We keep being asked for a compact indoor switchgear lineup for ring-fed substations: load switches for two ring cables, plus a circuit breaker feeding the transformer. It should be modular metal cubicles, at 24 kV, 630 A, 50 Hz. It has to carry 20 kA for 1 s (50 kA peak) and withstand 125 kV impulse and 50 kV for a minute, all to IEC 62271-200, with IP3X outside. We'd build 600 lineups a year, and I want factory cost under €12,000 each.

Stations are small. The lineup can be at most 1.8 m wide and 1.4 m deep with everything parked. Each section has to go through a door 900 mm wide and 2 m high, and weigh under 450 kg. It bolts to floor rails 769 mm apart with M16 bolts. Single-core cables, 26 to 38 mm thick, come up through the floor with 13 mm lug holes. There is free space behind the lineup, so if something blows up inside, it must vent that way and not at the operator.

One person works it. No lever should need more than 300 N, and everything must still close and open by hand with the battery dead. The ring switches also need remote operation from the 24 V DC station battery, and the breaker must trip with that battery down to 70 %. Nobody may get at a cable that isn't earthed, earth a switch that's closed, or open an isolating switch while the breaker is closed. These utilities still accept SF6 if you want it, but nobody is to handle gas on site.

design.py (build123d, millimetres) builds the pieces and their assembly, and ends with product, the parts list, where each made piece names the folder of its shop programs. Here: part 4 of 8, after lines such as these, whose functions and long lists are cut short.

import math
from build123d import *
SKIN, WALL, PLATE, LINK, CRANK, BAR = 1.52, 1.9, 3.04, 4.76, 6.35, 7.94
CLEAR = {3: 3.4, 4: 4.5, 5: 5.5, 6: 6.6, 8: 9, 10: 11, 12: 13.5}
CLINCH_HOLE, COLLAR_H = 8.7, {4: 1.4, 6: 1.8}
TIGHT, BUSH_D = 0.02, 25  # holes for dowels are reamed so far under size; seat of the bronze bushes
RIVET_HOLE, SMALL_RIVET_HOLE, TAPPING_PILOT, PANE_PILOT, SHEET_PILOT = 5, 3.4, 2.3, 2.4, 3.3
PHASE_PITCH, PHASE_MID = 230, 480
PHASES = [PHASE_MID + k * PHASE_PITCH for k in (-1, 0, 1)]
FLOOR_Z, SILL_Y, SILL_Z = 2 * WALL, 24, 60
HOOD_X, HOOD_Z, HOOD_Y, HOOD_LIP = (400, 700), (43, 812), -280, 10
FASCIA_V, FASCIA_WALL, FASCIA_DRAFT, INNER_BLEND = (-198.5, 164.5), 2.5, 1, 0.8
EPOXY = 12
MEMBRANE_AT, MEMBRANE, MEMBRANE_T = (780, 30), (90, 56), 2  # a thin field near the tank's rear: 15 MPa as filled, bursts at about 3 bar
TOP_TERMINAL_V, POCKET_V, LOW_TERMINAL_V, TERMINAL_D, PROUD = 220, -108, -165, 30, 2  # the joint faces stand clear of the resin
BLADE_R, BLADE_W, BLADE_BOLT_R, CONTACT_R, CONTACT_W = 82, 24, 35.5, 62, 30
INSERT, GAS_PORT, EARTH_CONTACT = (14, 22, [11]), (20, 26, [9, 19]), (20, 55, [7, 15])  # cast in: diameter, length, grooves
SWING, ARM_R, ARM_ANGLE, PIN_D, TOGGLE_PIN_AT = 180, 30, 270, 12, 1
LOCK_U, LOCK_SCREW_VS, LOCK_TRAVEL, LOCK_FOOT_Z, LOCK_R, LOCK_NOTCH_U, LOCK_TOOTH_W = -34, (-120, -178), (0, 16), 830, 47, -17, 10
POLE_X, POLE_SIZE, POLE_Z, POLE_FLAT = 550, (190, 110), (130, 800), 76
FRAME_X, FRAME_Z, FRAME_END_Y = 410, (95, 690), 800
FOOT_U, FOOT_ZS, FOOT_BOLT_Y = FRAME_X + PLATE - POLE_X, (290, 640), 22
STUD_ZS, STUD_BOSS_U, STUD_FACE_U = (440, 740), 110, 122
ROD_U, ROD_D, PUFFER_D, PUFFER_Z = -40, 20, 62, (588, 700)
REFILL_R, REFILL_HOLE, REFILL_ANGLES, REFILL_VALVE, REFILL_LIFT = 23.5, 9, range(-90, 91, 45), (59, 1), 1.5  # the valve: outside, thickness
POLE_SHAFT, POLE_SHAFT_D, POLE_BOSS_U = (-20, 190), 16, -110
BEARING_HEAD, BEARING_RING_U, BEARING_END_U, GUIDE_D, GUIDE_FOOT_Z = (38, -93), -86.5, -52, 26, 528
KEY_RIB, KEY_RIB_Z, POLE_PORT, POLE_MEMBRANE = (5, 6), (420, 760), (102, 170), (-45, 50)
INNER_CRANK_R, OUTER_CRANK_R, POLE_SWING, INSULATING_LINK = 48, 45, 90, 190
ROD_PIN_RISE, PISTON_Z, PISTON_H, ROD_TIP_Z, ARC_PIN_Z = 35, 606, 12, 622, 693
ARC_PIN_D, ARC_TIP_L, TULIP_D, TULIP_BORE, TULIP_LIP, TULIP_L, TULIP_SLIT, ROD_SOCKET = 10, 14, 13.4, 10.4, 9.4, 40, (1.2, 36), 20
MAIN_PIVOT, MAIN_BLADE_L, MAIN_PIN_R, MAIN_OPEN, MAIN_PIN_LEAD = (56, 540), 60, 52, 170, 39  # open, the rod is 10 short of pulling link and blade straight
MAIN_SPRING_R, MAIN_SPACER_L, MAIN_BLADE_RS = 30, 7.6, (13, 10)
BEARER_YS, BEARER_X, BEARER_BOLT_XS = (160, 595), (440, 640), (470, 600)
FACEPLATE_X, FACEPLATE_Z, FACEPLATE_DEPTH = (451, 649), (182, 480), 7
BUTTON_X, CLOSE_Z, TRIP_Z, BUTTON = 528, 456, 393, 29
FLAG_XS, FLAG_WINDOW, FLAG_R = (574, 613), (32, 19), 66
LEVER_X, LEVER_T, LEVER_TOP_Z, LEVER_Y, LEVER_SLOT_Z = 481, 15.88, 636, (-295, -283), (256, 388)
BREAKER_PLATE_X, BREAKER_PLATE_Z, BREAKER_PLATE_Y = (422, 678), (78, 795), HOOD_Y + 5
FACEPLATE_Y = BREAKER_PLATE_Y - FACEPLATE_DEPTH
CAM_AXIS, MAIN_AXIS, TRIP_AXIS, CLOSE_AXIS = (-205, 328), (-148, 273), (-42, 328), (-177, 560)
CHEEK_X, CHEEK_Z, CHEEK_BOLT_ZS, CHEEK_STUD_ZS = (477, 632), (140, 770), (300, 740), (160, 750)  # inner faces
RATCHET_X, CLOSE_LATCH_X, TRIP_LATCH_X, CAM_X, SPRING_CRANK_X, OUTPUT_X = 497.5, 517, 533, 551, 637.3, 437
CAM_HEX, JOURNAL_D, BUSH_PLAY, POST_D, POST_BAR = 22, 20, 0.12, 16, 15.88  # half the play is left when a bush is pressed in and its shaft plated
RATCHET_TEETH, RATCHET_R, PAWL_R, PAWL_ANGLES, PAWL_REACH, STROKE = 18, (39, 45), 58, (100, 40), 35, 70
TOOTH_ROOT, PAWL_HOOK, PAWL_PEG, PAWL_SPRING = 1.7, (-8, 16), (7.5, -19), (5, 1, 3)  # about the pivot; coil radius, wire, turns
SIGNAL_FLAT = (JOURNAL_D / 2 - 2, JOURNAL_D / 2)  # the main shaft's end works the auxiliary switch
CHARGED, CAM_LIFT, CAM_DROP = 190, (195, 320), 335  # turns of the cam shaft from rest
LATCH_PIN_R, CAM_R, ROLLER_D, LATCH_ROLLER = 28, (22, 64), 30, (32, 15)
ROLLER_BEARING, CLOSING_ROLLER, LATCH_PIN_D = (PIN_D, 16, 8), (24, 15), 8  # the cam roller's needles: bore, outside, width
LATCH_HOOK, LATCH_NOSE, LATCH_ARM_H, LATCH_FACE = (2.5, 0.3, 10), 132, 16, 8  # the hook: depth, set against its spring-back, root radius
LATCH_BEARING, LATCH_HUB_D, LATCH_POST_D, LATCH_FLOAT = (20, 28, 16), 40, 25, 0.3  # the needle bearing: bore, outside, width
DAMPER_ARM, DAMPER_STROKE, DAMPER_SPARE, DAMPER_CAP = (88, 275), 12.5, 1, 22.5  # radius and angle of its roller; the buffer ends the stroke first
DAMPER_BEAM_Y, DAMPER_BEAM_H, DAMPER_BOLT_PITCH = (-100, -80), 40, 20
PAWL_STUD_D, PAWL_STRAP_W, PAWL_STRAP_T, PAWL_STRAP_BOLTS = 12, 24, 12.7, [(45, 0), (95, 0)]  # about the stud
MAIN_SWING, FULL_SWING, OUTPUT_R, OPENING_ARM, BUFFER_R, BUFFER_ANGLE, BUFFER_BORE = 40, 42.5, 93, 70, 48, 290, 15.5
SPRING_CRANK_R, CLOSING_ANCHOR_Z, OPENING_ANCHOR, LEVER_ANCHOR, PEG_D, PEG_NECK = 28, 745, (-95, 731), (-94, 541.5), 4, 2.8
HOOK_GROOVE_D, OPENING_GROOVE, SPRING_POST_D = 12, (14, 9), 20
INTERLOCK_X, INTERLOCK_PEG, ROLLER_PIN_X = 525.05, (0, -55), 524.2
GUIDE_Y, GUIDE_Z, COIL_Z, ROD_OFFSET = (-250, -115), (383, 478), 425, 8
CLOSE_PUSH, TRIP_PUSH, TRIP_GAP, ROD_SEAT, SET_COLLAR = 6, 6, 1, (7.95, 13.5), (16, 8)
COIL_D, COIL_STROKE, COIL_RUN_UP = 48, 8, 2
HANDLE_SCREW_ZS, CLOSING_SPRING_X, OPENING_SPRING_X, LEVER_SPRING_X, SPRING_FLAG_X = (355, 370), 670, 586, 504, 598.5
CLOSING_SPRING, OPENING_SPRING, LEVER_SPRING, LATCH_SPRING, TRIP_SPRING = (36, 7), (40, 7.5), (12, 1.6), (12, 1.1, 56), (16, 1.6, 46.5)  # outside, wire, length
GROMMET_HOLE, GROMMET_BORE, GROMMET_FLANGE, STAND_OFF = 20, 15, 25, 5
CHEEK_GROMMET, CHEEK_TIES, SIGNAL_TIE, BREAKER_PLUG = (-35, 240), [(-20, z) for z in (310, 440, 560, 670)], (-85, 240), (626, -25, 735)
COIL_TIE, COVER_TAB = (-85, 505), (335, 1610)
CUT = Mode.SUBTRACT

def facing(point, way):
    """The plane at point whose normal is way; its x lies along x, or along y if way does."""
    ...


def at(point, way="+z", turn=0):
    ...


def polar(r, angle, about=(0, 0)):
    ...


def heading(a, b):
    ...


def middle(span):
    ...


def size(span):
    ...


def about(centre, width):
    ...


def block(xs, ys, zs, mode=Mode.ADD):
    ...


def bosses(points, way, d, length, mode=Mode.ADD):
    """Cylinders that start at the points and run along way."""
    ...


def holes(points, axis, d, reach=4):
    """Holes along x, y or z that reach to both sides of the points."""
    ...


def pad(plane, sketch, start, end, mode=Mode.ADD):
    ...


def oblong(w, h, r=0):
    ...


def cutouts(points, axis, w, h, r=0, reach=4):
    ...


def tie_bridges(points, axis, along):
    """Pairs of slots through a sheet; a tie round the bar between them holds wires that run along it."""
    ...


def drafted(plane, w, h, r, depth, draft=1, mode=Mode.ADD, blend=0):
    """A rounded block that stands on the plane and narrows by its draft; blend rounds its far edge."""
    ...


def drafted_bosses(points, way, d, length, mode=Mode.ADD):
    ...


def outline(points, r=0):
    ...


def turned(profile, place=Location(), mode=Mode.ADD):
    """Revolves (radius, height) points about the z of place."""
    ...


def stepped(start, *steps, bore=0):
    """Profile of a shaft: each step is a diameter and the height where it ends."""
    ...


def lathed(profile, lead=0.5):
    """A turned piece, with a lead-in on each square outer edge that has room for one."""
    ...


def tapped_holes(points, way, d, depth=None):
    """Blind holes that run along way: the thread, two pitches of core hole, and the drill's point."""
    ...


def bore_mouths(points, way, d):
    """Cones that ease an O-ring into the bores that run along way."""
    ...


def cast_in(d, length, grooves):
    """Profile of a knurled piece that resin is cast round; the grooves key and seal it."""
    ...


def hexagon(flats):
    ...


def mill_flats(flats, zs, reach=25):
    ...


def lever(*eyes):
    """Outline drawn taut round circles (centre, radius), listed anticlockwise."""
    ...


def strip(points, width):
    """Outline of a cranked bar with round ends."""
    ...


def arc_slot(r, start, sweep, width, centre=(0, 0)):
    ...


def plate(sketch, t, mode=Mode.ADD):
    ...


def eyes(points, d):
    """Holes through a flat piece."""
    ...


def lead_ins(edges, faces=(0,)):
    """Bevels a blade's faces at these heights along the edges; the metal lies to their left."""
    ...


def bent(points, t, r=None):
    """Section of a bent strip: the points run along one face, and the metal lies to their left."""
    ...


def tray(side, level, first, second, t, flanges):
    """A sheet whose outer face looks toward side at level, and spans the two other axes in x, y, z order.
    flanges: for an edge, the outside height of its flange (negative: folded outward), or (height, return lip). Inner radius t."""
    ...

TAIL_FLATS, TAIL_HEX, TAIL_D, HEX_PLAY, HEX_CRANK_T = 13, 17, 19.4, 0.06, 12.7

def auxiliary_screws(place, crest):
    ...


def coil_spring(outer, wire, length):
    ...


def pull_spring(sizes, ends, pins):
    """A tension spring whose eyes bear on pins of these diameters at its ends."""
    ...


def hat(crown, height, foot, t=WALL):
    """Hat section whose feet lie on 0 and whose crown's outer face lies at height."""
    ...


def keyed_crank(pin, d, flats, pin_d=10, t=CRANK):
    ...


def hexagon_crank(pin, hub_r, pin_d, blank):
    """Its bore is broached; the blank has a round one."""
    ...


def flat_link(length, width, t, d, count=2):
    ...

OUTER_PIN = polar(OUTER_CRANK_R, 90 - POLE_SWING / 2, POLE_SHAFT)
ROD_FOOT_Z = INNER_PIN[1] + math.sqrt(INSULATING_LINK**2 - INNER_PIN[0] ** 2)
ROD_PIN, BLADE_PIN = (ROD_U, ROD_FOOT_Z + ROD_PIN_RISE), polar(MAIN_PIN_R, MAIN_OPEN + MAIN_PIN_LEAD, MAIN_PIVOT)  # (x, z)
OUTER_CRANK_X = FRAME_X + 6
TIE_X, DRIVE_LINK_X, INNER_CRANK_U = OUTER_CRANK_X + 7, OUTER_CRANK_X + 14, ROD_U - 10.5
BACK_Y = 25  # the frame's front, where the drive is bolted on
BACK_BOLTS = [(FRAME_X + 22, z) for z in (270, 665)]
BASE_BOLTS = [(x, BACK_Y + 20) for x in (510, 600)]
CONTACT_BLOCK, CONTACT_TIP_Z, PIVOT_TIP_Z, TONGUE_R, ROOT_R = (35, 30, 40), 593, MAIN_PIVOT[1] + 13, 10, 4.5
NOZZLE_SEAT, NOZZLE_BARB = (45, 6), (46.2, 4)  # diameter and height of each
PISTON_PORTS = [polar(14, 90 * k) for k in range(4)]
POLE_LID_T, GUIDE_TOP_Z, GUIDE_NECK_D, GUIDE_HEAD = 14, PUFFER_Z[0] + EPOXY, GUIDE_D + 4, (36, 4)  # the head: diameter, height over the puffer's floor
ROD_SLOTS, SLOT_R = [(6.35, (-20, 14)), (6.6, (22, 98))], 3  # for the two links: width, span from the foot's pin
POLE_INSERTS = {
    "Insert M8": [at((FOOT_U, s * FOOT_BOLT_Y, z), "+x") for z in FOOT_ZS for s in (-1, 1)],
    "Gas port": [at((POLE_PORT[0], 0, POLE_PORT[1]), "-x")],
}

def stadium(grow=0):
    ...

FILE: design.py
def make_pole_casing():
    with BuildPart() as room:
        pad(Plane.XY, stadium(-EPOXY), *POLE_Z)
        block((POLE_FLAT, POLE_SIZE[0]), about(0, POLE_SIZE[1]), POLE_Z, CUT)
        block((-POLE_SIZE[0], ROD_U + PUFFER_D / 2 + 6), about(0, POLE_SIZE[1]), PUFFER_Z, CUT)
        bosses([(ROD_U, 0, PUFFER_Z[1])], "-z", PUFFER_D, size(PUFFER_Z) - EPOXY)
        pad(Plane.XY, strip([(-POLE_SIZE[0], 0), (ROD_U, 0)], GUIDE_D + 10), GUIDE_FOOT_Z, PUFFER_Z[0], CUT)
        bosses([(ROD_U, 0, GUIDE_FOOT_Z)], "+z", GUIDE_D + 0.1, GUIDE_TOP_Z - GUIDE_FOOT_Z)
        bosses([(*polar(REFILL_R, angle, (ROD_U, 0)), PUFFER_Z[0]) for angle in REFILL_ANGLES], "+z", REFILL_HOLE, EPOXY)
        for side in (-1, 1):  # ribs that keep the contact blocks upright
            edge = CONTACT_BLOCK[1] / 2 + 0.05
            block((POLE_FLAT - KEY_RIB[0], POLE_FLAT), (side * edge, side * (edge + KEY_RIB[1])), KEY_RIB_Z, CUT)
    with BuildPart() as casing:
        pad(Plane.XY, stadium(), *POLE_Z)
        for z in (340, 365, 390, 495, 520, 545, 570, 595, 685):  # creepage ribs
            pad(Plane.XY, stadium(12), *about(z, 6))
        for z in FOOT_ZS:
            pad(Plane.YZ, Pos(0, z) * oblong(2 * FOOT_BOLT_Y + 28, 32, 8), FOOT_U, ROD_U)
        bosses([(STUD_BOSS_U, 0, z) for z in STUD_ZS], "-x", 56, 40)
        bosses([(POLE_BOSS_U, *POLE_SHAFT)], "+x", 54, 50)
        bosses([(POLE_PORT[0] - 1, 0, POLE_PORT[1])], "-x", 36, 20)
        add(room.part, mode=CUT)
        bosses([(STUD_BOSS_U, 0, z) for z in STUD_ZS], "-x", TERMINAL_D, 40, CUT)
        turned(stepped(POLE_BOSS_U, (BEARING_HEAD[0] + 0.1, BEARING_HEAD[1]), (TERMINAL_D, BEARING_END_U)), at((0, *POLE_SHAFT), "+x"), CUT)
        bore_mouths([(STUD_BOSS_U, 0, z) for z in STUD_ZS], "-x", TERMINAL_D)
        bore_mouths([(BEARING_HEAD[1], *POLE_SHAFT)], "+x", TERMINAL_D)
        turned(cast_in(*GAS_PORT), *POLE_INSERTS["Gas port"], CUT)
        for place in POLE_INSERTS["Insert M8"]:
            turned(cast_in(*INSERT), place, CUT)
    return casing.part


def make_pole_lid():
    with BuildPart() as lid:
        pad(Plane.XY, stadium(6), -10, POLE_LID_T)
        pad(Plane.XY, stadium(0.2), -10, 0, CUT)
        fillet(lid.edges().group_by(Axis.Z)[-1], 8)
    return lid.part


def make_pole_floor():
    """The lower lid. Its thin field bursts at about 9 bar, and blows at the floor."""
    with BuildPart() as lid:
        add(make_pole_lid())
        drafted_bosses([(POLE_MEMBRANE[0], 0, POLE_LID_T)], "-z", POLE_MEMBRANE[1], POLE_LID_T - MEMBRANE_T, CUT)
    return lid.part


def make_pole_bearing():
    """Carries the pole's shaft, and its two pressure seals: one looks at the gas, the other holds the vacuum before filling."""
    ring, seals = BEARING_RING_U, POLE_BOSS_U + 14
    outside = stepped(POLE_BOSS_U, BEARING_HEAD, (TERMINAL_D - 0.1, ring - 2), (25.2, ring + 2), (TERMINAL_D - 0.1, BEARING_END_U), bore=30)[:-1]
    with BuildPart() as bearing:
        lathed(outside + [(POLE_SHAFT_D / 2, BEARING_END_U), (POLE_SHAFT_D / 2, seals), (15, seals)])
    return bearing.part


def make_rod_guide():
    """Its neck centres the refill valve, and its head ends the valve's lift."""
    neck, head = (GUIDE_NECK_D, GUIDE_TOP_Z + REFILL_VALVE[1] + REFILL_LIFT), (GUIDE_HEAD[0], GUIDE_TOP_Z + GUIDE_HEAD[1])
    with BuildPart() as guide:
        lathed(stepped(GUIDE_FOOT_Z, (GUIDE_D, GUIDE_TOP_Z), neck, head, bore=ROD_D + 0.1))
    return guide.part


def make_refill_valve():
    """Lies on the holes in the puffer's floor. It lifts to let gas in as the breaker closes; the blast presses it shut."""
    with BuildPart() as valve:
        turned(stepped(0, REFILL_VALVE, bore=GUIDE_NECK_D + 0.4))
    return valve.part


def make_pole_stud():
    """Its shoulder seats on the contact; resin under its head takes up the wall's tolerance and locks it."""
    with BuildPart() as stud:
        lathed(stepped(POLE_FLAT - 20, (16, POLE_FLAT - 4), (13, POLE_FLAT), (TERMINAL_D - 0.1, 96), (25.2, 100), (TERMINAL_D - 0.1, STUD_BOSS_U + 0.2), (44, STUD_FACE_U)), 1.2)
        mill_flats(41, (STUD_BOSS_U, STUD_FACE_U))
        tapped_holes([(0, 0, STUD_FACE_U)], "-z", 10)
    return stud.part


def contact_post(stud_z, tip_z):
    deep, side, high = CONTACT_BLOCK
    span, root = sorted((stud_z, tip_z)), (MAIN_PIVOT[0] + CONTACT_W / 2, 0, stud_z + math.copysign(high / 2, tip_z - stud_z))
    with BuildPart() as post:
        block((POLE_FLAT - deep, POLE_FLAT), about(0, side), about(stud_z, high))
        pad(Plane.XZ, Pos(MAIN_PIVOT[0], middle(span)) * oblong(CONTACT_W, size(span), TONGUE_R), *about(0, BAR))
        fillet(post.edges().filter_by(Axis.Y).sort_by_distance(root)[0], ROOT_R)
        tapped_holes([(POLE_FLAT, 0, stud_z)], "-x", 16)
    return post.part


def make_pivot_post():
    with BuildPart() as post:
        add(contact_post(STUD_ZS[0], PIVOT_TIP_Z))
        holes([(MAIN_PIVOT[0], 0, MAIN_PIVOT[1])], "y", 6 - TIGHT, 10)
    return post.part


def make_fixed_contact():
    return contact_post(STUD_ZS[1], CONTACT_TIP_Z)


def make_arcing_bracket():
    span = (ROD_U - 12, POLE_FLAT - 2)
    with BuildPart() as bracket:
        plate(Pos(middle(span), 0) * oblong(size(span), BLADE_W, 6), BAR)
        eyes([(ROD_U, 0)], ARC_PIN_D + 0.1)
    return bracket.part


def make_arcing_pin():
    with BuildPart() as pin:
        turned(stepped(ARC_PIN_Z + ARC_TIP_L, (ARC_PIN_D, STUD_ZS[1] + CONTACT_BLOCK[2] / 2 + BAR)))
        chamfer(pin.edges().group_by(Axis.Z)[-1], 0.5)
    return pin.part


def make_arcing_tip():
    with BuildPart() as tip:
        turned(stepped(0, (ARC_PIN_D, ARC_TIP_L)))
        fillet(tip.edges().group_by(Axis.Z)[0], 3.5)
    return tip.part


def make_arcing_tulip():
    """Four long fingers on the rod's end; the pin spreads their lips by 0.3 mm, with about 23 N each."""
    (width, depth), outer, bore, lip = TULIP_SLIT, TULIP_D / 2, TULIP_BORE / 2, TULIP_LIP / 2
    with BuildPart() as tulip:
        turned([(bore, 0), (outer, 0), (outer, TULIP_L), (bore + 0.2, TULIP_L), (lip, TULIP_L - 2), (lip, TULIP_L - 5), (bore, TULIP_L - 7)])
        for slit in ((width, 2 * TULIP_D), (2 * TULIP_D, width)):
            pad(Plane.XY, oblong(*slit), TULIP_L - depth, TULIP_L, CUT)
    return tulip.part


MAIN_BLADE_EDGES = [[(k * MAIN_BLADE_L, -MAIN_BLADE_RS[0] - k * size(MAIN_BLADE_RS)) for k in (-0.25, 1.25)]]

def make_main_blade():
    """A pair floats on its pivot; the spring halfway along presses it on the post and on the fixed contact with 90 N each."""
    link_pin = polar(MAIN_PIN_R, MAIN_PIN_LEAD)
    with BuildPart() as blade:
        plate(lever(((0, 0), MAIN_BLADE_RS[0]), ((MAIN_BLADE_L, 0), MAIN_BLADE_RS[1]), (link_pin, 9)), LINK)
        eyes([(0, 0)], 6.1)
        eyes([(MAIN_SPRING_R, 0)], 6.2)
        eyes([link_pin], 8 - TIGHT)
        lead_ins(MAIN_BLADE_EDGES, (0, LINK))
    return blade.part


def make_main_blade_spacer():
    """Locks one blade on the spring's bolt, and keeps the open pair a little closer than the fixed contact is thick."""
    with BuildPart() as spacer:
        lathed(stepped(0, (12, MAIN_SPACER_L)), 0.3)
        holes([(0, 0, 0)], "z", 6, MAIN_SPACER_L)
    return spacer.part


def make_blade_link():
    return flat_link(math.dist(ROD_PIN, BLADE_PIN), 17, CRANK, 8)


def make_blade_pin():
    """Its thick end is pressed into one blade; the link and the other blade are free on the rest."""
    seat, free, length = (8 + TIGHT) / 2, 7.9 / 2, 18
    with BuildPart() as pin:
        lathed([(0, 0), (seat, 0), (seat, LINK), (free, LINK + 0.7), (free, length), (0, length)], 0.3)
    return pin.part


def make_insulating_link():
    return flat_link(INSULATING_LINK, 22, 6, 8)


def make_contact_rod():
    with BuildPart() as rod:
        lathed(stepped(ROD_FOOT_Z - 12, (ROD_D, PISTON_Z), (13.4, PISTON_Z + 3), (16, PISTON_Z + PISTON_H + 2), (TULIP_D, ROD_TIP_Z)))
        bosses([(0, 0, ROD_TIP_Z)], "-z", ARC_PIN_D + 0.2, ROD_SOCKET, CUT)
        for axis, (width, span) in zip("yx", ROD_SLOTS):
            cutouts([(0, 0, ROD_FOOT_Z + middle(span))], axis, width, size(span), SLOT_R, ROD_D)
        holes([(0, 0, ROD_FOOT_Z)], "x", 8, ROD_D)
        holes([(0, 0, ROD_PIN[1])], "y", 8, ROD_D)
    return rod.part


def piston_blank():
    with BuildPart() as piston:
        turned(stepped(0, (PUFFER_D - 0.3, PISTON_H + NOZZLE_SEAT[1]), bore=16))
        bosses([(0, 0, PISTON_H)], "+z", *NOZZLE_SEAT, CUT)
        eyes(PISTON_PORTS, 6)
    return piston.part


def make_piston():
    with BuildPart() as piston:
        add(piston_blank())
        bosses([(0, 0, PISTON_H)], "+z", *NOZZLE_BARB, CUT)
    return piston.part


def make_nozzle():
    """The barb at its foot snaps into the piston's groove."""
    seat, barb, high = NOZZLE_SEAT[0] / 2, NOZZLE_BARB[0] / 2 - 0.1, NOZZLE_BARB[1]
    with BuildPart() as nozzle:
        turned([(18, 0), (seat - 0.5, 0), (barb, 3), (barb, high), (seat, high), (seat, 10), (13, 64), (8, 64), (5.5, 58), (5.5, 49.7), (10, 47), (10, 20), (18, 6)])
    return nozzle.part


def make_pole_shaft(stock=0):
    """Hardened and ground where it runs; a sleeve over its flats takes it through the seals."""
    crank, groove = OUTER_CRANK_X + CRANK - POLE_X, INNER_CRANK_U + CRANK
    with BuildPart() as shaft:
        lathed(stepped(FOOT_U + 0.3, (POLE_SHAFT_D - 0.2, crank), (32, POLE_BOSS_U - 0.2), (POLE_SHAFT_D - 0.05 + stock, groove), (12, groove + 1.35), (POLE_SHAFT_D - 0.05 + stock, groove + 3.5)))
        mill_flats(TAIL_FLATS, (INNER_CRANK_U, 0))
    return shaft.part


def make_inner_crank():
    return keyed_crank(polar(INNER_CRANK_R, -POLE_SWING / 2), POLE_SHAFT_D + 0.1, TAIL_FLATS, 8)


def make_outer_crank():
    with BuildPart() as crank:
        plate(lever(((0, 0), 20), ((OUTER_CRANK_R, 0), 11.5)), CRANK)
        eyes([(0, 0)], POLE_SHAFT_D)
        eyes([(OUTER_CRANK_R, 0)], 10)
    return crank.part


def make_tie_bar():
    return flat_link(2 * PHASE_PITCH, 23, CRANK, 10, 3)


def make_breaker_frame():
    with BuildPart() as frame:
        tray("-x", FRAME_X, (BACK_Y, FRAME_END_Y), FRAME_Z, PLATE, {"-z": 215, "+z": 22, "-y": 40, "+y": 30})
        block((FRAME_X, FRAME_X + 40), (BACK_Y, BACK_Y + 2 * PLATE), (FRAME_Z[0], 240), CUT)  # passes the drive link
        holes([(FRAME_X, y + s * FOOT_BOLT_Y, z) for y in PHASES for z in FOOT_ZS for s in (-1, 1)], "x", CLEAR[8])
        holes([(FRAME_X, y + OUTER_PIN[0], OUTER_PIN[1]) for y in PHASES], "x", 18)  # the tie bar's pins go in here
        holes([(FRAME_X, y, FRAME_Z[1] - 45) for y in BEARER_YS], "x", 30)  # for a sling
        holes([(x, BACK_Y, z) for x, z in BACK_BOLTS], "y", CLEAR[8])
        holes([(x, y, FRAME_Z[0]) for x, y in BASE_BOLTS], "z", CLEAR[8])
        holes([(x, y, FRAME_Z[0]) for x in BEARER_BOLT_XS for y in BEARER_YS], "z", CLEAR[6])
    return frame.part


def make_breaker_bearer():
    high = FRAME_Z[0] - FLOOR_Z
    with BuildPart() as bearer:
        pad(Plane.YZ, hat(60, high, 80), *BEARER_X)
        holes([(x, 0, high) for x in BEARER_BOLT_XS], "z", CLINCH_HOLE)
    return bearer.part


# ======================================================================== Breaker drive; flat pieces are drawn as seen from the right
# Three strokes of the lever turn the cam shaft past the closing springs' dead centre, onto the closing latch.
# Freed, the cam lifts the roller 2 mm past the trip latch's hook, dwells while this drops, and runs clear, so that the breaker can always trip.
# On the closing latch the two springs give 15 N m against 6 N m of friction; they hold 118 J for the 60 J of the opening spring.
# The lever takes 235 N. Latch and roller run on needles: the latch lets go at 50 N on its button, or 20 N from the coil,
# which gives 29 N at 70 % of its voltage and strikes after a run-up. A shock absorber takes the last fifth of the opening stroke.

ROLLER = (CAM_AXIS[0] + CAM_R[0] + ROLLER_D / 2, CAM_AXIS[1])
OPENING_PIN, BUFFER = polar(OPENING_ARM, MAIN_SWING / 2, MAIN_AXIS), polar(BUFFER_R, BUFFER_ANGLE, MAIN_AXIS)
OUTPUT_PIN, FIRST_PIN = polar(OUTPUT_R, 270 + MAIN_SWING / 2, MAIN_AXIS), (PHASES[0] + OUTER_PIN[0], OUTER_PIN[1])
CLOSING_ANCHOR, CLOSING_PIN = (CAM_AXIS[0], CLOSING_ANCHOR_Z), polar(SPRING_CRANK_R, 90, CAM_AXIS)
SPRING_CRANK_XS, CLOSING_SPRING_XS = ((sum(CHEEK_X) - x, x) for x in (SPRING_CRANK_X, CLOSING_SPRING_X))
CAM_SHAFT_X = (SPRING_CRANK_XS[0] - BAR + 0.3, SPRING_CRANK_XS[1] + BAR - 0.3)
CROSS_POSTS = [BUFFER, CLOSE_AXIS]
CLOSED_ROLLER = (2 * MAIN_AXIS[0] - ROLLER[0], ROLLER[1])
HOOK_R = math.dist(CLOSED_ROLLER, TRIP_AXIS) + LATCH_ROLLER[0] / 2
LATCH_LIFT = math.degrees(math.asin((LATCH_ROLLER[0] / 2 + LATCH_HOOK[0]) / math.dist(ROLLER, TRIP_AXIS)))  # open, the latch's sole lies on the roller
LATCH_BEARING_X = about(TRIP_LATCH_X + BAR / 2, LATCH_BEARING[2])
TRIP_SPRING_SEAT = (TRIP_LATCH_X + BAR / 2, BACK_Y - PLATE, TRIP_Z)
DAMPER_ROLLER = polar(*DAMPER_ARM, MAIN_AXIS)
DAMPER_X, DAMPER_Z = CAM_X + BAR / 2, DAMPER_ROLLER[1]
DAMPER_BOLTS = [(middle(DAMPER_BEAM_Y), z) for z in about(DAMPER_Z, DAMPER_BOLT_PITCH)]
PAWLS = [polar(PAWL_R, angle, CAM_AXIS) for angle in PAWL_ANGLES]
PAWL_PEGS = [polar(math.hypot(*PAWL_PEG), angle + heading((0, 0), PAWL_PEG), pivot) for pivot, angle in zip(PAWLS, PAWL_ANGLES)]
STRAP_BOLTS = [(PAWLS[1][0] + u, PAWLS[1][1] + v) for u, v in PAWL_STRAP_BOLTS]
PAWL_GRIP = BAR + 5.2  # pawl and spring, from the shoulder to the clip
LEVER_EAR, HUB_NOSE = polar(72, 78, CAM_AXIS), LEVER_Y[1] - CAM_AXIS[0]
PULL_SPRINGS = {  # sizes, ends, pins
    "Closing spring": (CLOSING_SPRING, (CLOSING_ANCHOR, CLOSING_PIN), (HOOK_GROOVE_D, HOOK_GROOVE_D)),
    "Opening spring": (OPENING_SPRING, (OPENING_ANCHOR, OPENING_PIN), (OPENING_GROOVE[0], OPENING_GROOVE[0])),
    "Lever spring": (LEVER_SPRING, (LEVER_ANCHOR, LEVER_EAR), (PEG_NECK, PEG_NECK)),
}
CHEEK_Y = (BREAKER_PLATE_Y + SKIN, BACK_Y - PLATE)
CHEEK_HOLE_XS = (CHEEK_X[0] - 19, CHEEK_X[1] + 19)
GUIDE_BOLTS = [(y, middle(GUIDE_Z)) for y in about(middle(GUIDE_Y), 80)]
FORK_XS = (CAM_X - 0.5 - LINK, CAM_X + BAR + 0.5)
FLAG_X, SIGNAL_X, SLEEVE_L = (565, 596), (CHEEK_X[1] + 5.3, CHEEK_X[1] + 13), CAM_X - RATCHET_X - BAR
LATCH_CLIP_XS = [CLOSE_LATCH_X - 1.5, CLOSE_LATCH_X + CRANK + 0.2, INTERLOCK_X + LINK + 0.2]
FACEPLATE_SCREWS = [(490, 234), (620, 200), (565, 468), (620, 468)]
PUSH_RODS = [(BUTTON_X - ROD_OFFSET, CLOSE_Z), (BUTTON_X + ROD_OFFSET, TRIP_Z)]
ROD_START_Y = FACEPLATE_Y + 0.5
SIGNAL_SCREWS = auxiliary_screws(Pos(*MAIN_AXIS) * Rot(0, 0, 180), SIGNAL_FLAT[1])


def seen_from(centre, point):
    return (point[0] - centre[0], point[1] - centre[1])


def make_drive_back():
    with BuildPart() as back:
        tray("-y", CHEEK_Y[1], (FRAME_X + 7, HOOD_X[1]), (FRAME_Z[0] + PLATE, HOOD_Z[1]), PLATE, {"-z": 38, "+x": 30, "+z": 30})
        holes([(x, BACK_Y, z) for x, z in BACK_BOLTS] + [(x, BACK_Y, z) for x in CHEEK_HOLE_XS for z in CHEEK_BOLT_ZS], "y", CLEAR[8])
        holes([(x, y, FRAME_Z[0] + PLATE) for x, y in BASE_BOLTS], "z", CLEAR[8])
        cutouts([(DRIVE_LINK_X + CRANK / 2, BACK_Y, 198)], "y", 16, 56, 4)
        holes([TRIP_SPRING_SEAT], "y", 6)
    return back.part


def cheek(side, k):
    tray(side, CHEEK_X[k], CHEEK_Y, CHEEK_Z, PLATE, {"-y": 30, "+y": 30})
    holes([(CHEEK_X[k], *p) for p in (CAM_AXIS, MAIN_AXIS)], "x", BUSH_D)
    holes([(CHEEK_X[k], *TRIP_AXIS)], "x", POST_D)
    holes([(CHEEK_X[k], *p) for p in CROSS_POSTS + DAMPER_BOLTS], "x", CLEAR[8])
    holes([(CHEEK_X[k], *p) for p in (CLOSING_ANCHOR, OPENING_ANCHOR)], "x", POST_D + 0.2)
    holes([(CHEEK_HOLE_XS[k], CHEEK_Y[1], z) for z in CHEEK_BOLT_ZS], "y", CLEAR[8])
    holes([(CHEEK_HOLE_XS[k], CHEEK_Y[0], z) for z in CHEEK_STUD_ZS], "y", 7.7)


def make_left_cheek():
    with BuildPart() as side:
        cheek("+x", 0)
        holes([(CHEEK_X[0], *PAWLS[1])], "x", PAWL_STUD_D)
        holes([(CHEEK_X[0], *p) for p in STRAP_BOLTS], "x", CLEAR[8])
        holes([(CHEEK_X[0], *p) for p in (PAWL_PEGS[1], LEVER_ANCHOR)], "x", PEG_D - TIGHT)
    return side.part


def make_right_cheek():
    with BuildPart() as side:
        cheek("-x", 1)
        holes([(CHEEK_X[1], *p) for p in GUIDE_BOLTS], "x", CLEAR[6])
        holes([(CHEEK_X[1], *p) for p in SIGNAL_SCREWS], "x", 3)
        holes([(CHEEK_X[1], *CHEEK_GROMMET)], "x", GROMMET_HOLE)
        tie_bridges([(CHEEK_X[1], *p) for p in CHEEK_TIES], "x", "z")
        tie_bridges([(CHEEK_X[1], *p) for p in (SIGNAL_TIE, COIL_TIE)], "x", "y")
    return side.part


def make_shaft_bush():
    with BuildPart() as bush:
        lathed(stepped(-5, (BUSH_D + 0.05, 0), (32, 3), bore=JOURNAL_D), 0.3)
    return bush.part


def make_cross_post():
    with BuildPart() as post:
        lathed(stepped(0, (POST_BAR, size(CHEEK_X))))
        tapped_holes([(0, 0, 0)], "+z", 8)
        tapped_holes([(0, 0, size(CHEEK_X))], "-z", 8)
        for x in LATCH_CLIP_XS:
            turned(stepped(x - CHEEK_X[0], (POST_D, x - CHEEK_X[0] + 1.35), bore=12), mode=CUT)
    return post.part


def make_buffer():
    with BuildPart() as sleeve:
        turned(stepped(0, (24, size(FORK_XS) + LINK + 2), bore=BUFFER_BORE))
    return sleeve.part


def make_damper_beam():
    with BuildPart() as beam:
        block(CHEEK_X, DAMPER_BEAM_Y, about(DAMPER_Z, DAMPER_BEAM_H))
        holes([(DAMPER_X, DAMPER_BEAM_Y[0], DAMPER_Z)], "y", 20, 2 * size(DAMPER_BEAM_Y))
        for x, way in zip(CHEEK_X, ("+x", "-x")):
            tapped_holes([(x, *p) for p in DAMPER_BOLTS], way, 8)
    return beam.part


def make_damper():
    with BuildPart() as body:
        turned(stepped(-79, (17, -71), (20, -3), (17, 0)))
        mill_flats(14.8, (-79, -71))
        bosses([(0, 0, 0)], "-z", 6.5, 27, CUT)
    return body.part


def make_damper_rod():
    with BuildPart() as rod:
        turned(stepped(-12.6, (6.3, DAMPER_CAP - 7), (15, DAMPER_CAP)))
        chamfer(rod.edges().group_by(Axis.Z)[-1], 2.1)
    return rod.part


def make_damper_nut():
    with BuildPart() as nut:
        hex_head(30, 10)
        eyes([(0, 0)], 20)
    return nut.part


def make_cam_shaft():
    with BuildPart() as shaft:
        lathed(stepped(CAM_SHAFT_X[0], (JOURNAL_D - BUSH_PLAY, CAM_SHAFT_X[1])))
        pad(Plane.XY, hexagon(CAM_HEX), RATCHET_X - 0.3, CHEEK_X[1] - 3.3)
        for end, shoulder, way in zip(CAM_SHAFT_X, SPRING_CRANK_XS, ("+z", "-z")):
            mill_flats(TAIL_FLATS, (shoulder, end))
            tapped_holes([(0, 0, end)], way, 8)
    return shaft.part


def make_shaft_sleeve(length=SLEEVE_L):
    with BuildPart() as sleeve:
        lathed(stepped(0, (30, length), bore=26), 0.3)
    return sleeve.part


def make_flag_sleeve():
    return make_shaft_sleeve(SPRING_FLAG_X - CAM_X - BAR)


def hexagon_bore():
    """Takes the cam shaft; its corners are relieved against cracks."""
    plate(hexagon(CAM_HEX + 0.1), BAR, CUT)
    eyes([polar(CAM_HEX / math.sqrt(3) - 0.5, 60 * k) for k in range(6)], 2)


def make_ratchet():
    faces = [PAWL_ANGLES[0] + PAWL_REACH + 360 * k / RATCHET_TEETH for k in range(RATCHET_TEETH)]
    with BuildPart() as wheel:
        with BuildSketch() as teeth:
            add(outline([polar(r, angle) for angle in faces for r in RATCHET_R]))
            fillet(teeth.vertices().sort_by_distance((0, 0, 0))[:RATCHET_TEETH], TOOTH_ROOT)
        extrude(amount=BAR)
        hexagon_bore()
        eyes([polar(LATCH_PIN_R, -CHARGED)], LATCH_PIN_D - TIGHT)
    return wheel.part


def make_pawl():
    tip = PAWL_REACH - 0.1
    corners = [polar(RATCHET_R[0] + 0.1, tip), polar(48.5, 16), polar(PAWL_R - 6, 0), polar(PAWL_R + 7, 2), polar(PAWL_R, 22), polar(RATCHET_R[1] + 2, tip)]
    with BuildPart() as pawl:
        plate(Pos(-PAWL_R, 0) * outline(corners, TOOTH_ROOT), BAR)
        plate(lever(((0, 0), 9), (PAWL_HOOK, 4.5)), BAR)
        eyes([(0, 0)], 8)
        eyes([PAWL_HOOK], 2)
    return pawl.part


def pawl_spring_legs():
    """Where the hooked leg and the leg on the peg leave the coil, as angles, and their lengths."""
    r, wire, _ = PAWL_SPRING
    hook, peg = math.hypot(*PAWL_HOOK), math.hypot(*PAWL_PEG)
    come = heading((0, 0), PAWL_HOOK) + math.degrees(math.acos((r - 0.5) / hook))
    go = heading((0, 0), PAWL_PEG) - math.degrees(math.acos((r + wire / 2 + 2) / peg))
    return (come, math.sqrt(hook**2 - (r - 0.5) ** 2)), (go + 360, peg + 3)


def make_pawl_spring():  # wound up by 30 degrees as it sits: 55 N mm
    r, wire, turns = PAWL_SPRING
    (come, hooked), (go, free) = pawl_spring_legs()
    rise = 1.1 * wire * (turns + (go - come) / 360)
    root, top = polar(r, come), polar(r, go)
    hook = polar(hooked, come - 90, root)
    with BuildPart() as spring:
        turned(stepped(-0.55 * wire, (2 * r + 1.1 * wire, rise + 0.55 * wire), bore=2 * r - 1.1 * wire))
        for points in ([(*hook, -5), (*hook, 0), (*root, 0)], [(*top, rise), (*polar(free, go + 90, top), rise)]):
            with BuildLine() as leg:
                FilletPolyline(*points, radius=2 * wire) if len(points) > 2 else Line(*points)
            with BuildSketch(Plane(origin=points[0], z_dir=Vector(points[1]) - Vector(points[0]))):
                Circle(wire / 2)
            sweep(path=leg.wire())
    return spring.part


def make_pawl_stud():  # carries the holding pawl and stops the lever
    seat = RATCHET_X - CHEEK_X[0]
    groove = seat + PAWL_GRIP
    with BuildPart() as stud:
        lathed(stepped(-PLATE - PAWL_STRAP_T, (PAWL_STUD_D + 2 * TIGHT, 0), (22, 3.5), (PAWL_STUD_D, seat - 0.2), (7.8, groove), (6, groove + 0.75), (7.8, groove + 2.3)))
    return stud.part


def make_pawl_strap():
    """Outside the cheek, in line with the pawl's thrust: it turns the stud's 40 N m into two forces of 430 N on the sheet."""
    with BuildPart() as strap:
        plate(strip([(0, 0), PAWL_STRAP_BOLTS[1]], PAWL_STRAP_W), PAWL_STRAP_T)
        eyes([(0, 0)], PAWL_STUD_D)
        eyes(PAWL_STRAP_BOLTS, 8)
    return strap.part


def make_lever_hub():
    sector = (PAWL_ANGLES[1] - STROKE - 16, PAWL_ANGLES[0] - 2)
    with BuildPart() as hub:
        with BuildSketch():
            with BuildLine():
                CenterArc((0, 0), PAWL_R + 3, sector[0], size(sector))
                Polyline(polar(PAWL_R + 3, sector[1]), (0, 0), polar(PAWL_R + 3, sector[0]))
            make_face()
            add(lever(((0, 0), 24), (seen_from(CAM_AXIS, LEVER_EAR), 6), (seen_from(CAM_AXIS, PAWLS[0]), 11)))
            add(outline([(0, -18), (0, 20), (HUB_NOSE, 56), (HUB_NOSE, 20)]))
            add(arc_slot(PAWL_R, PAWL_ANGLES[1], -STROKE, 12.1), mode=CUT)
        extrude(amount=LEVER_T)
        eyes([(0, 0)], JOURNAL_D)
        eyes([seen_from(CAM_AXIS, PAWLS[0])], 8)
        eyes([seen_from(CAM_AXIS, p) for p in (PAWL_PEGS[0], LEVER_EAR)], PEG_D - TIGHT)
        tapped_holes([(HUB_NOSE, z - CAM_AXIS[1], LEVER_T / 2) for z in HANDLE_SCREW_ZS], "+x", 6)
    return hub.part


def make_charging_handle():
    with BuildPart() as handle:
        pad(Plane.XY, Pos(0, middle(LEVER_Y)) * oblong(16, size(LEVER_Y), 1.5), HANDLE_SCREW_ZS[0] - 7, LEVER_TOP_Z)
        holes([(0, LEVER_Y[1], z) for z in HANDLE_SCREW_ZS], "y", CLEAR[6], 20)
    return handle.part


def cam_flank(share):
    """Where the cam bears on the roller at this share of a harmonic lift, which asks most where the spring gives most."""
    r = middle(CAM_R) + ROLLER_D / 2 - size(CAM_R) / 2 * math.cos(math.pi * share)
    climb, angle = size(CAM_R) / 2 * math.sin(math.pi * share) * 180 / size(CAM_LIFT), -CAM_LIFT[0] - share * size(CAM_LIFT)
    return polar(-ROLLER_D / 2, angle + heading((0, 0), (r, climb)), polar(r, angle))


def make_closing_cam():
    rise = [cam_flank(k / 12) for k in range(13)]
    with BuildPart() as cam:
        with BuildSketch():
            with BuildLine():
                for k in range(0, 12, 2):
                    ThreePointArc(*rise[k : k + 3])
                CenterArc((0, 0), CAM_R[1], -CAM_DROP, CAM_DROP - CAM_LIFT[1])
                Line(polar(CAM_R[1], -CAM_DROP), polar(CAM_R[0], -CAM_DROP))
                CenterArc((0, 0), CAM_R[0], -CAM_LIFT[0], 360 + CAM_LIFT[0] - CAM_DROP)
            make_face()
        extrude(amount=BAR)
        hexagon_bore()
    return cam.part


def make_spring_flag():
    wide = CHEEK_X[1] - 3.3 - SPRING_FLAG_X
    with BuildPart() as drum:
        turned([(0, 0), (FLAG_R - 0.5, 0), (FLAG_R, wide), (FLAG_R - 2, wide), (FLAG_R - 3, 2.5), (0, 2.5)])
        fillet(drum.edges().filter_by(GeomType.CIRCLE).group_by(Axis.Z)[1], 2 * INNER_BLEND)
        for root, end, mode in ((5, 4.3, Mode.ADD), (0.1, 0.8, CUT)):
            loft([Plane.XY.offset(2.5) * hexagon(CAM_HEX + root), Plane.XY.offset(wide) * hexagon(CAM_HEX + end)], ruled=True, mode=mode)
        plate(hexagon(CAM_HEX + 0.1), 2.5, CUT)
    return drum.part


def make_spring_crank():
    return keyed_crank(seen_from(CAM_AXIS, CLOSING_PIN), JOURNAL_D, TAIL_FLATS, POST_D + 0.2, BAR)


def make_crank_stud():  # a closing spring's hook lies in the groove
    reach = CLOSING_SPRING_X - SPRING_CRANK_X
    with BuildPart() as stud:
        lathed(stepped(0, (POST_D, reach - 4), (HOOK_GROOVE_D, reach + 4), (POST_D, reach + 9)))
        turned([(POST_D / 2 - 2.5, 0), (POST_D / 2, 0), (POST_D / 2, 2.5)], mode=CUT)  # takes the weld, which is dressed flush
    return stud.part


def make_anchor_stud():  # its shoulders lie between the cheeks
    left, right = CLOSING_SPRING_XS
    with BuildPart() as stud:
        lathed(stepped(left - 9, (POST_D, left - 4), (HOOK_GROOVE_D, left + 4), (POST_D, CHEEK_X[0]), (SPRING_POST_D, CHEEK_X[1]), (POST_D, right - 4), (HOOK_GROOVE_D, right + 4), (POST_D, right + 9)))
    return stud.part


def opening_groove():
    """Steps of a profile that keep the opening spring's eye."""
    d, width = OPENING_GROOVE
    return (SPRING_POST_D, OPENING_SPRING_X - width / 2), (d, OPENING_SPRING_X + width / 2)


def make_spring_post():
    with BuildPart() as post:
        lathed(stepped(CHEEK_X[0] - 5, (POST_D, CHEEK_X[0]), *opening_groove(), (SPRING_POST_D, CHEEK_X[1]), (POST_D, CHEEK_X[1] + 5)))
    return post.part


def make_spring_pin():
    with BuildPart() as pin:
        lathed(stepped(FORK_XS[0], (PIN_D + TIGHT, FORK_XS[1] + LINK), *opening_groove(), (SPRING_POST_D, OPENING_SPRING_X + 9.5)))
    return pin.part


def make_main_shaft():
    with BuildPart() as shaft:
        lathed(stepped(OUTPUT_X + 0.3, (TAIL_D, OUTPUT_X + HEX_CRANK_T), (JOURNAL_D - BUSH_PLAY, CHEEK_X[0] + 3.3), (24, CHEEK_X[1] - 3.3), (JOURNAL_D - BUSH_PLAY, SIGNAL_X[1])))
        pad(Plane.XY, oblong(40, 40) - hexagon(TAIL_HEX), OUTPUT_X, OUTPUT_X + HEX_CRANK_T, CUT)
        tapped_holes([(0, 0, OUTPUT_X + 0.3)], "+z", 8)
        block((-12, 12), (-12, -10), FLAG_X, CUT)
        tapped_holes([(0, -10, middle(FLAG_X))], "+y", 6)
        block((-12, 12), (-12, -SIGNAL_FLAT[0]), SIGNAL_X, CUT)
    return shaft.part


def make_roller_fork():
    roller, spring, damper = (seen_from(MAIN_AXIS, p) for p in (ROLLER, OPENING_PIN, DAMPER_ROLLER))
    with BuildPart() as fork:
        plate(lever((polar(BUFFER_R, BUFFER_ANGLE), 24), (polar(BUFFER_R, BUFFER_ANGLE + FULL_SWING), 24), (spring, 12), (roller, 13), ((0, 0), 23)), LINK)
        plate(lever(((0, 0), 23), (polar(BUFFER_R, DAMPER_ARM[1] - 20), 12), (damper, 12)), LINK)
        plate(arc_slot(BUFFER_R, BUFFER_ANGLE, FULL_SWING, 24.1), LINK, CUT)
        eyes([(0, 0)], 24.2)
        eyes([roller, spring, damper], PIN_D - TIGHT)
    return fork.part


def make_cam_roller():
    with BuildPart() as roller:
        lathed(stepped(-0.3, (ROLLER_D, BAR + 0.3), bore=ROLLER_BEARING[1] - TIGHT))
    return roller.part


def make_position_flag():
    with BuildPart() as flag:
        plate(bent([(12, -10), (-20, -10), polar(118, 208), polar(120, 178), polar(120, 145)], SKIN), size(FLAG_X))
        holes([(0, -10, size(FLAG_X) / 2)], "y", CLEAR[6])
    return flag.part


def make_output_lever(blank=False):
    return hexagon_crank(seen_from(MAIN_AXIS, OUTPUT_PIN), 18, 10, blank)


def make_drive_link():
    return flat_link(math.dist(OUTPUT_PIN, FIRST_PIN), 23, CRANK, 10)


def spring_seat(y, z, coil, tang, t):
    """Shoulder and tang at a latch's rear edge, for its return spring."""
    block((y - 12, y), about(z, coil[0] + 2), (0, t))
    block((y, y + 8), about(z, tang), (0, t))


def make_closing_latch():
    with BuildPart() as latch:
        block(about(0, 12), (CAM_AXIS[1] + CLOSING_ROLLER[0] / 2 - CLOSE_AXIS[1], 0), (0, CRANK))
        bosses([(0, 0, 0)], "+z", 32, CRANK)
        spring_seat(6, CLOSE_Z - CLOSE_AXIS[1], LATCH_SPRING, 4, CRANK)
        eyes([INTERLOCK_PEG], 6 - TIGHT)
        eyes([(0, 0)], POST_D)
    return latch.part


def make_interlock_lever():
    """Lifts the disconnector's locking bolt on its upper arm. The closing latch's peg turns it, and the roller's pin keeps it turned."""
    seat, pin = LOCK_FOOT_Z - CLOSE_AXIS[1], seen_from(CLOSE_AXIS, CLOSED_ROLLER)
    with BuildPart() as arm:
        with BuildSketch():
            add(lever(((0, 0), 16), ((196, seat - 12), 8)))
            add(outline([(182, seat - 14), (220, seat - 14), (220, seat), (182, seat)], 1))
            add(strip([(10, -8), (10, -62), (-24, -111), (-24, -196), (pin[0] + 1, -196), (pin[0] + 1, pin[1] - 5)], 14))  # round the springs and the trip coil
        extrude(amount=LINK)
        eyes([(0, 0)], POST_D)
    return arm.part


def make_latch_roller(sizes=LATCH_ROLLER, washer=23, bore=PIN_D):  # its outer ring runs between two side washers
    d, width = sizes
    with BuildPart() as roller:
        turned(stepped(0, (washer, 0.5), (d, width - 0.5), (washer, width), bore=bore))
    return roller.part


def make_closing_roller():  # tight on a dowel in the ratchet; it rests on the closing latch when the springs are charged
    return make_latch_roller(CLOSING_ROLLER, 19, LATCH_PIN_D - TIGHT / 2)


def latch_throat(stock=0):
    """The room for the roller, under the latch's arm and behind its hook."""
    r, (_, set_in, root) = LATCH_ROLLER[0] / 2 - stock, LATCH_HOOK
    with BuildSketch() as throat:
        with Locations((0, set_in)):
            Circle(HOOK_R - stock)
        add(outline([(-LATCH_NOSE, -r), (-LATCH_NOSE, r), (-50, r), (0, -r)]), mode=Mode.INTERSECT)
        fillet(throat.vertices().sort_by_distance((-HOOK_R, r))[0], root - stock)
    return throat.sketch


def make_trip_latch(stock=0):
    """Drawn as it holds, with its arm on the roller. Under the roller's 2 kN the hook's face is an arc about the pivot,
    so that the load neither lifts the latch nor draws it in."""
    top, back, sole = COIL_Z + 8 - TRIP_AXIS[1], LATCH_ROLLER[0] / 2 + LATCH_ARM_H, -LATCH_HOOK[0]
    with BuildPart() as latch:
        plate(outline([(LATCH_FACE + 4, sole), (0, top), (-LATCH_FACE, top), (-LATCH_FACE, back), (-HOOK_R, back), (-LATCH_NOSE, sole + 5), (-LATCH_NOSE, sole)], 2), BAR)
        plate(latch_throat(stock), BAR, CUT)
        fillet(latch.edges().filter_by(Axis.Z).sort_by_distance((-HOOK_R, sole, BAR / 2))[0], 0.8)
        bosses([(0, 0, 0)], "+z", LATCH_HUB_D, BAR)
        with Locations(Rot(0, 0, LATCH_LIFT)):
            spring_seat(CHEEK_Y[1] - TRIP_SPRING[2] - TRIP_AXIS[0], TRIP_Z - TRIP_AXIS[1], TRIP_SPRING, 7, BAR)
        eyes([(0, 0)], LATCH_BEARING[1] - TIGHT - 2 * stock)
    return latch.part


def make_latch_bearing(sizes=LATCH_BEARING):
    bore, outside, width = sizes
    with BuildPart() as bearing:
        lathed(stepped(0, (outside, width), bore=bore), 0.3)
    return bearing.part


def make_roller_bearing():
    return make_latch_bearing(ROLLER_BEARING)


def make_latch_post(stock=0):
    """Its spigots stand in holes that are reamed with the shafts' seats; the latch's needles run on it."""
    spigot = POST_D - 0.03
    with BuildPart() as post:
        lathed(stepped(CHEEK_X[0] - 5, (spigot, CHEEK_X[0]), (LATCH_POST_D, LATCH_BEARING_X[0] - LATCH_FLOAT), (LATCH_BEARING[0] - 0.03 + stock, CHEEK_X[1]), (spigot, CHEEK_X[1] + 5)))
    return post.part


def make_latch_sleeve():
    with BuildPart() as sleeve:
        turned(stepped(0, (LATCH_POST_D, CHEEK_X[1] - LATCH_BEARING_X[1] - LATCH_FLOAT), bore=LATCH_POST_D - 4))
    return sleeve.part


def make_button_guide():
    reach = CHEEK_X[1] - PUSH_RODS[0][0] + 8
    with BuildPart() as guide:
        tray("+x", CHEEK_X[1], (GUIDE_Y[0], GUIDE_Y[1] + PLATE), GUIDE_Z, PLATE, {"-y": reach, "+y": reach})
        holes([(CHEEK_X[1], *p) for p in GUIDE_BOLTS], "x", 6)
        holes([(x, GUIDE_Y[0], z) for x, z in PUSH_RODS] + [(PUSH_RODS[1][0], GUIDE_Y[1], TRIP_Z)], "y", 8.2)
        holes([(PUSH_RODS[1][0], GUIDE_Y[1], COIL_Z)], "y", 12.2)
    return guide.part


def push_rod(end_y, push):
    """The clip in its groove meets the guide at the end of the push."""
    groove = GUIDE_Y[0] - push - ROD_START_Y
    with BuildPart() as rod:
        turned(stepped(0, (8, groove - 0.75), (6, groove), (8, end_y - ROD_START_Y)))
        fillet(rod.edges().group_by(Axis.Z)[-1], 3)
        chamfer(rod.edges().group_by(Axis.Z)[0], 0.5)
    return rod.part


def make_closing_rod():
    return push_rod(CLOSE_AXIS[0] - 6, CLOSE_PUSH)


def make_trip_rod():
    return push_rod(TRIP_AXIS[0] - LATCH_FACE - TRIP_GAP, TRIP_PUSH)


def make_set_collar():
    with BuildPart() as collar:
        lathed(stepped(0, SET_COLLAR, bore=8), 0.3)
        bosses([(0, 0, SET_COLLAR[1] / 2)], "+y", 4, SET_COLLAR[0], CUT)
    return collar.part


def make_button():
    """About its face, which stands 2 proud; the rim behind the faceplate keeps it in."""
    with BuildPart() as button:
        extrude(Plane.XY.offset(-16) * oblong(BUTTON, BUTTON, 2.5), 16, taper=1)
        fillet(button.edges().group_by(Axis.Z)[-1], 1)
        drafted(Plane.XY.offset(-16), BUTTON + 4, BUTTON + 4, 2.5, 2)
        drafted(Plane.XY.offset(-16), BUTTON - 4, BUTTON - 4, 1, 13.5, mode=CUT)
        drafted_bosses([(ROD_OFFSET, 0, -2)], "-z", 12, 14)
        drafted(facing((ROD_OFFSET + 3, 0, -2), "-z"), 5, 11, 0.5, 14)  # ties the boss to the wall
        bosses([(ROD_OFFSET, 0, -16)], "+z", *ROD_SEAT, CUT)
    return button.part


def make_trip_coil():
    with BuildPart() as coil:
        turned(stepped(-40, (COIL_D, 0), (12, 16)))
        bosses([(0, 0, -30)], "+z", 6, 46, CUT)
    return coil.part


def make_trip_plunger():
    with BuildPart() as plunger:
        turned(stepped(-30, (5.9, TRIP_AXIS[0] - LATCH_FACE - COIL_RUN_UP - GUIDE_Y[1])))
        fillet(plunger.edges().group_by(Axis.Z)[-1], 2.5)
    return plunger.part


def make_breaker_plate():
    with BuildPart() as panel:
        tray("-y", BREAKER_PLATE_Y, BREAKER_PLATE_X, BREAKER_PLATE_Z, SKIN, {edge: 12 for edge in ("-x", "+x", "-z", "+z")})
        cutouts([(LEVER_X + LEVER_T / 2, BREAKER_PLATE_Y, middle(LEVER_SLOT_Z))], "y", 21, size(LEVER_SLOT_Z) + 10, 2)
        cutouts([(BUTTON_X, BREAKER_PLATE_Y, z) for z in (CLOSE_Z, TRIP_Z)], "y", BUTTON + 7, BUTTON + 7, 2)
        cutouts([(middle(FLAG_XS), BREAKER_PLATE_Y, CAM_AXIS[1])], "y", size(FLAG_XS) + FLAG_WINDOW[0] + 12, FLAG_WINDOW[1] + 10, 2)
        holes([(x, BREAKER_PLATE_Y, z) for x, z in FACEPLATE_SCREWS], "y", 3.2)
    return panel.part

def make_faceplate():
    rim, inner = facing((middle(FACEPLATE_X), BREAKER_PLATE_Y, middle(FACEPLATE_Z)), "-y"), FACEPLATE_Y + 2.5
    with BuildPart() as face:
        drafted(rim, size(FACEPLATE_X), size(FACEPLATE_Z), 2, FACEPLATE_DEPTH, blend=1.5)
        drafted(rim, size(FACEPLATE_X) - 5, size(FACEPLATE_Z) - 5, 1, FACEPLATE_DEPTH - 2.5, mode=CUT, blend=INNER_BLEND)
        drafted_bosses([(x, inner, z) for x, z in FACEPLATE_SCREWS], "+y", 6.5, FACEPLATE_DEPTH - 2.5)
        bosses([(x, BREAKER_PLATE_Y, z) for x, z in FACEPLATE_SCREWS], "-y", TAPPING_PILOT, FACEPLATE_DEPTH - 1.5, CUT)
        for z in (CLOSE_Z, TRIP_Z):  # collars that lead the buttons
            drafted(facing((BUTTON_X, inner, z), "+y"), BUTTON + 5, BUTTON + 5, 4, 9.5)
            cutouts([(BUTTON_X, FACEPLATE_Y, z)], "y", BUTTON + 0.5, BUTTON + 0.5, 2.5, 2.5)
            drafted(facing((BUTTON_X, inner, z), "+y"), BUTTON + 0.5, BUTTON + 0.5, 2.5, 9.5, -1, CUT)
        cutouts([(LEVER_X + LEVER_T / 2, FACEPLATE_Y, middle(LEVER_SLOT_Z))], "y", 20, size(LEVER_SLOT_Z), 1)
        cutouts([(x, FACEPLATE_Y, CAM_AXIS[1]) for x in FLAG_XS], "y", *FLAG_WINDOW, 1.5)
        holes([(625, FACEPLATE_Y, 391)], "y", 6)
        cutouts([(501, FACEPLATE_Y, 243)], "y", 84, 3, reach=0.5)  # seam round the lever's field
        cutouts([(460.5, FACEPLATE_Y, 359)], "y", 3, 232, reach=0.5)
        cutouts([(578, FACEPLATE_Y, z) for z in about(CAM_AXIS[1], 122)], "y", 52, 96, 2, 0.3)  # seats of the rating labels
        cutouts([(482, FACEPLATE_Y, 210)], "y", 46, 31, 2, 0.5)  # knock-outs for a counter and a key lock
        turned(stepped(0, (36, 0.8), bore=32), at((526, FACEPLATE_Y, 208), "+y"), CUT)
    return face.part


def make_closing_spring():  # two pull: each 22 N/mm, 440 N at rest, 1660 N charged, 59 J
    return pull_spring(*PULL_SPRINGS["Closing spring"])


def make_opening_spring():  # pulls: 20 N/mm, 770 N open, 1750 N closed, 60 J
    return pull_spring(*PULL_SPRINGS["Opening spring"])


def make_lever_spring():  # pulls: 32 N at rest
    return pull_spring(*PULL_SPRINGS["Lever spring"])


def make_latch_spring():  # free 66
    return coil_spring(*LATCH_SPRING)


def make_trip_spring():  # free 61.5, 2.8 N/mm: 15 N on the latch as it holds, 42 N as drawn
    return coil_spring(*TRIP_SPRING)


# ======================================================================== Pins and standard parts

HEXAGONS = {6: (10, 4, 5.2), 8: (13, 5.3, 6.8), 10: (16, 6.4, 8.4), 12: (18, 7.5, 10.8)}  # flats, head, nut
CONICAL_T = 2.2  # spring washer, pressed flat
CLIPS = {6: (12, 0.7), 8: (16, 1), 12: (23, 1.3)}  # DIN 6799 by its groove: outside, thickness
LINK_PINS = {"Crank pin": (8, 14.5), "Rod pin": (8, 20.5), "Pawl pin": (8, 30), "Link pin": (10, 13.5), "Long link pin": (10, 21)}  # hole, grip


def make_link_pin(d, grip):
    groove = grip + CLIPS[d - 2][1] + 0.05
    with BuildPart() as pin:
        lathed(stepped(-groove - 1.5, (d - 0.15, -groove), (d - 2, -grip), (d - 0.15, 0), (d + 4, 2.5)))
    return pin.part
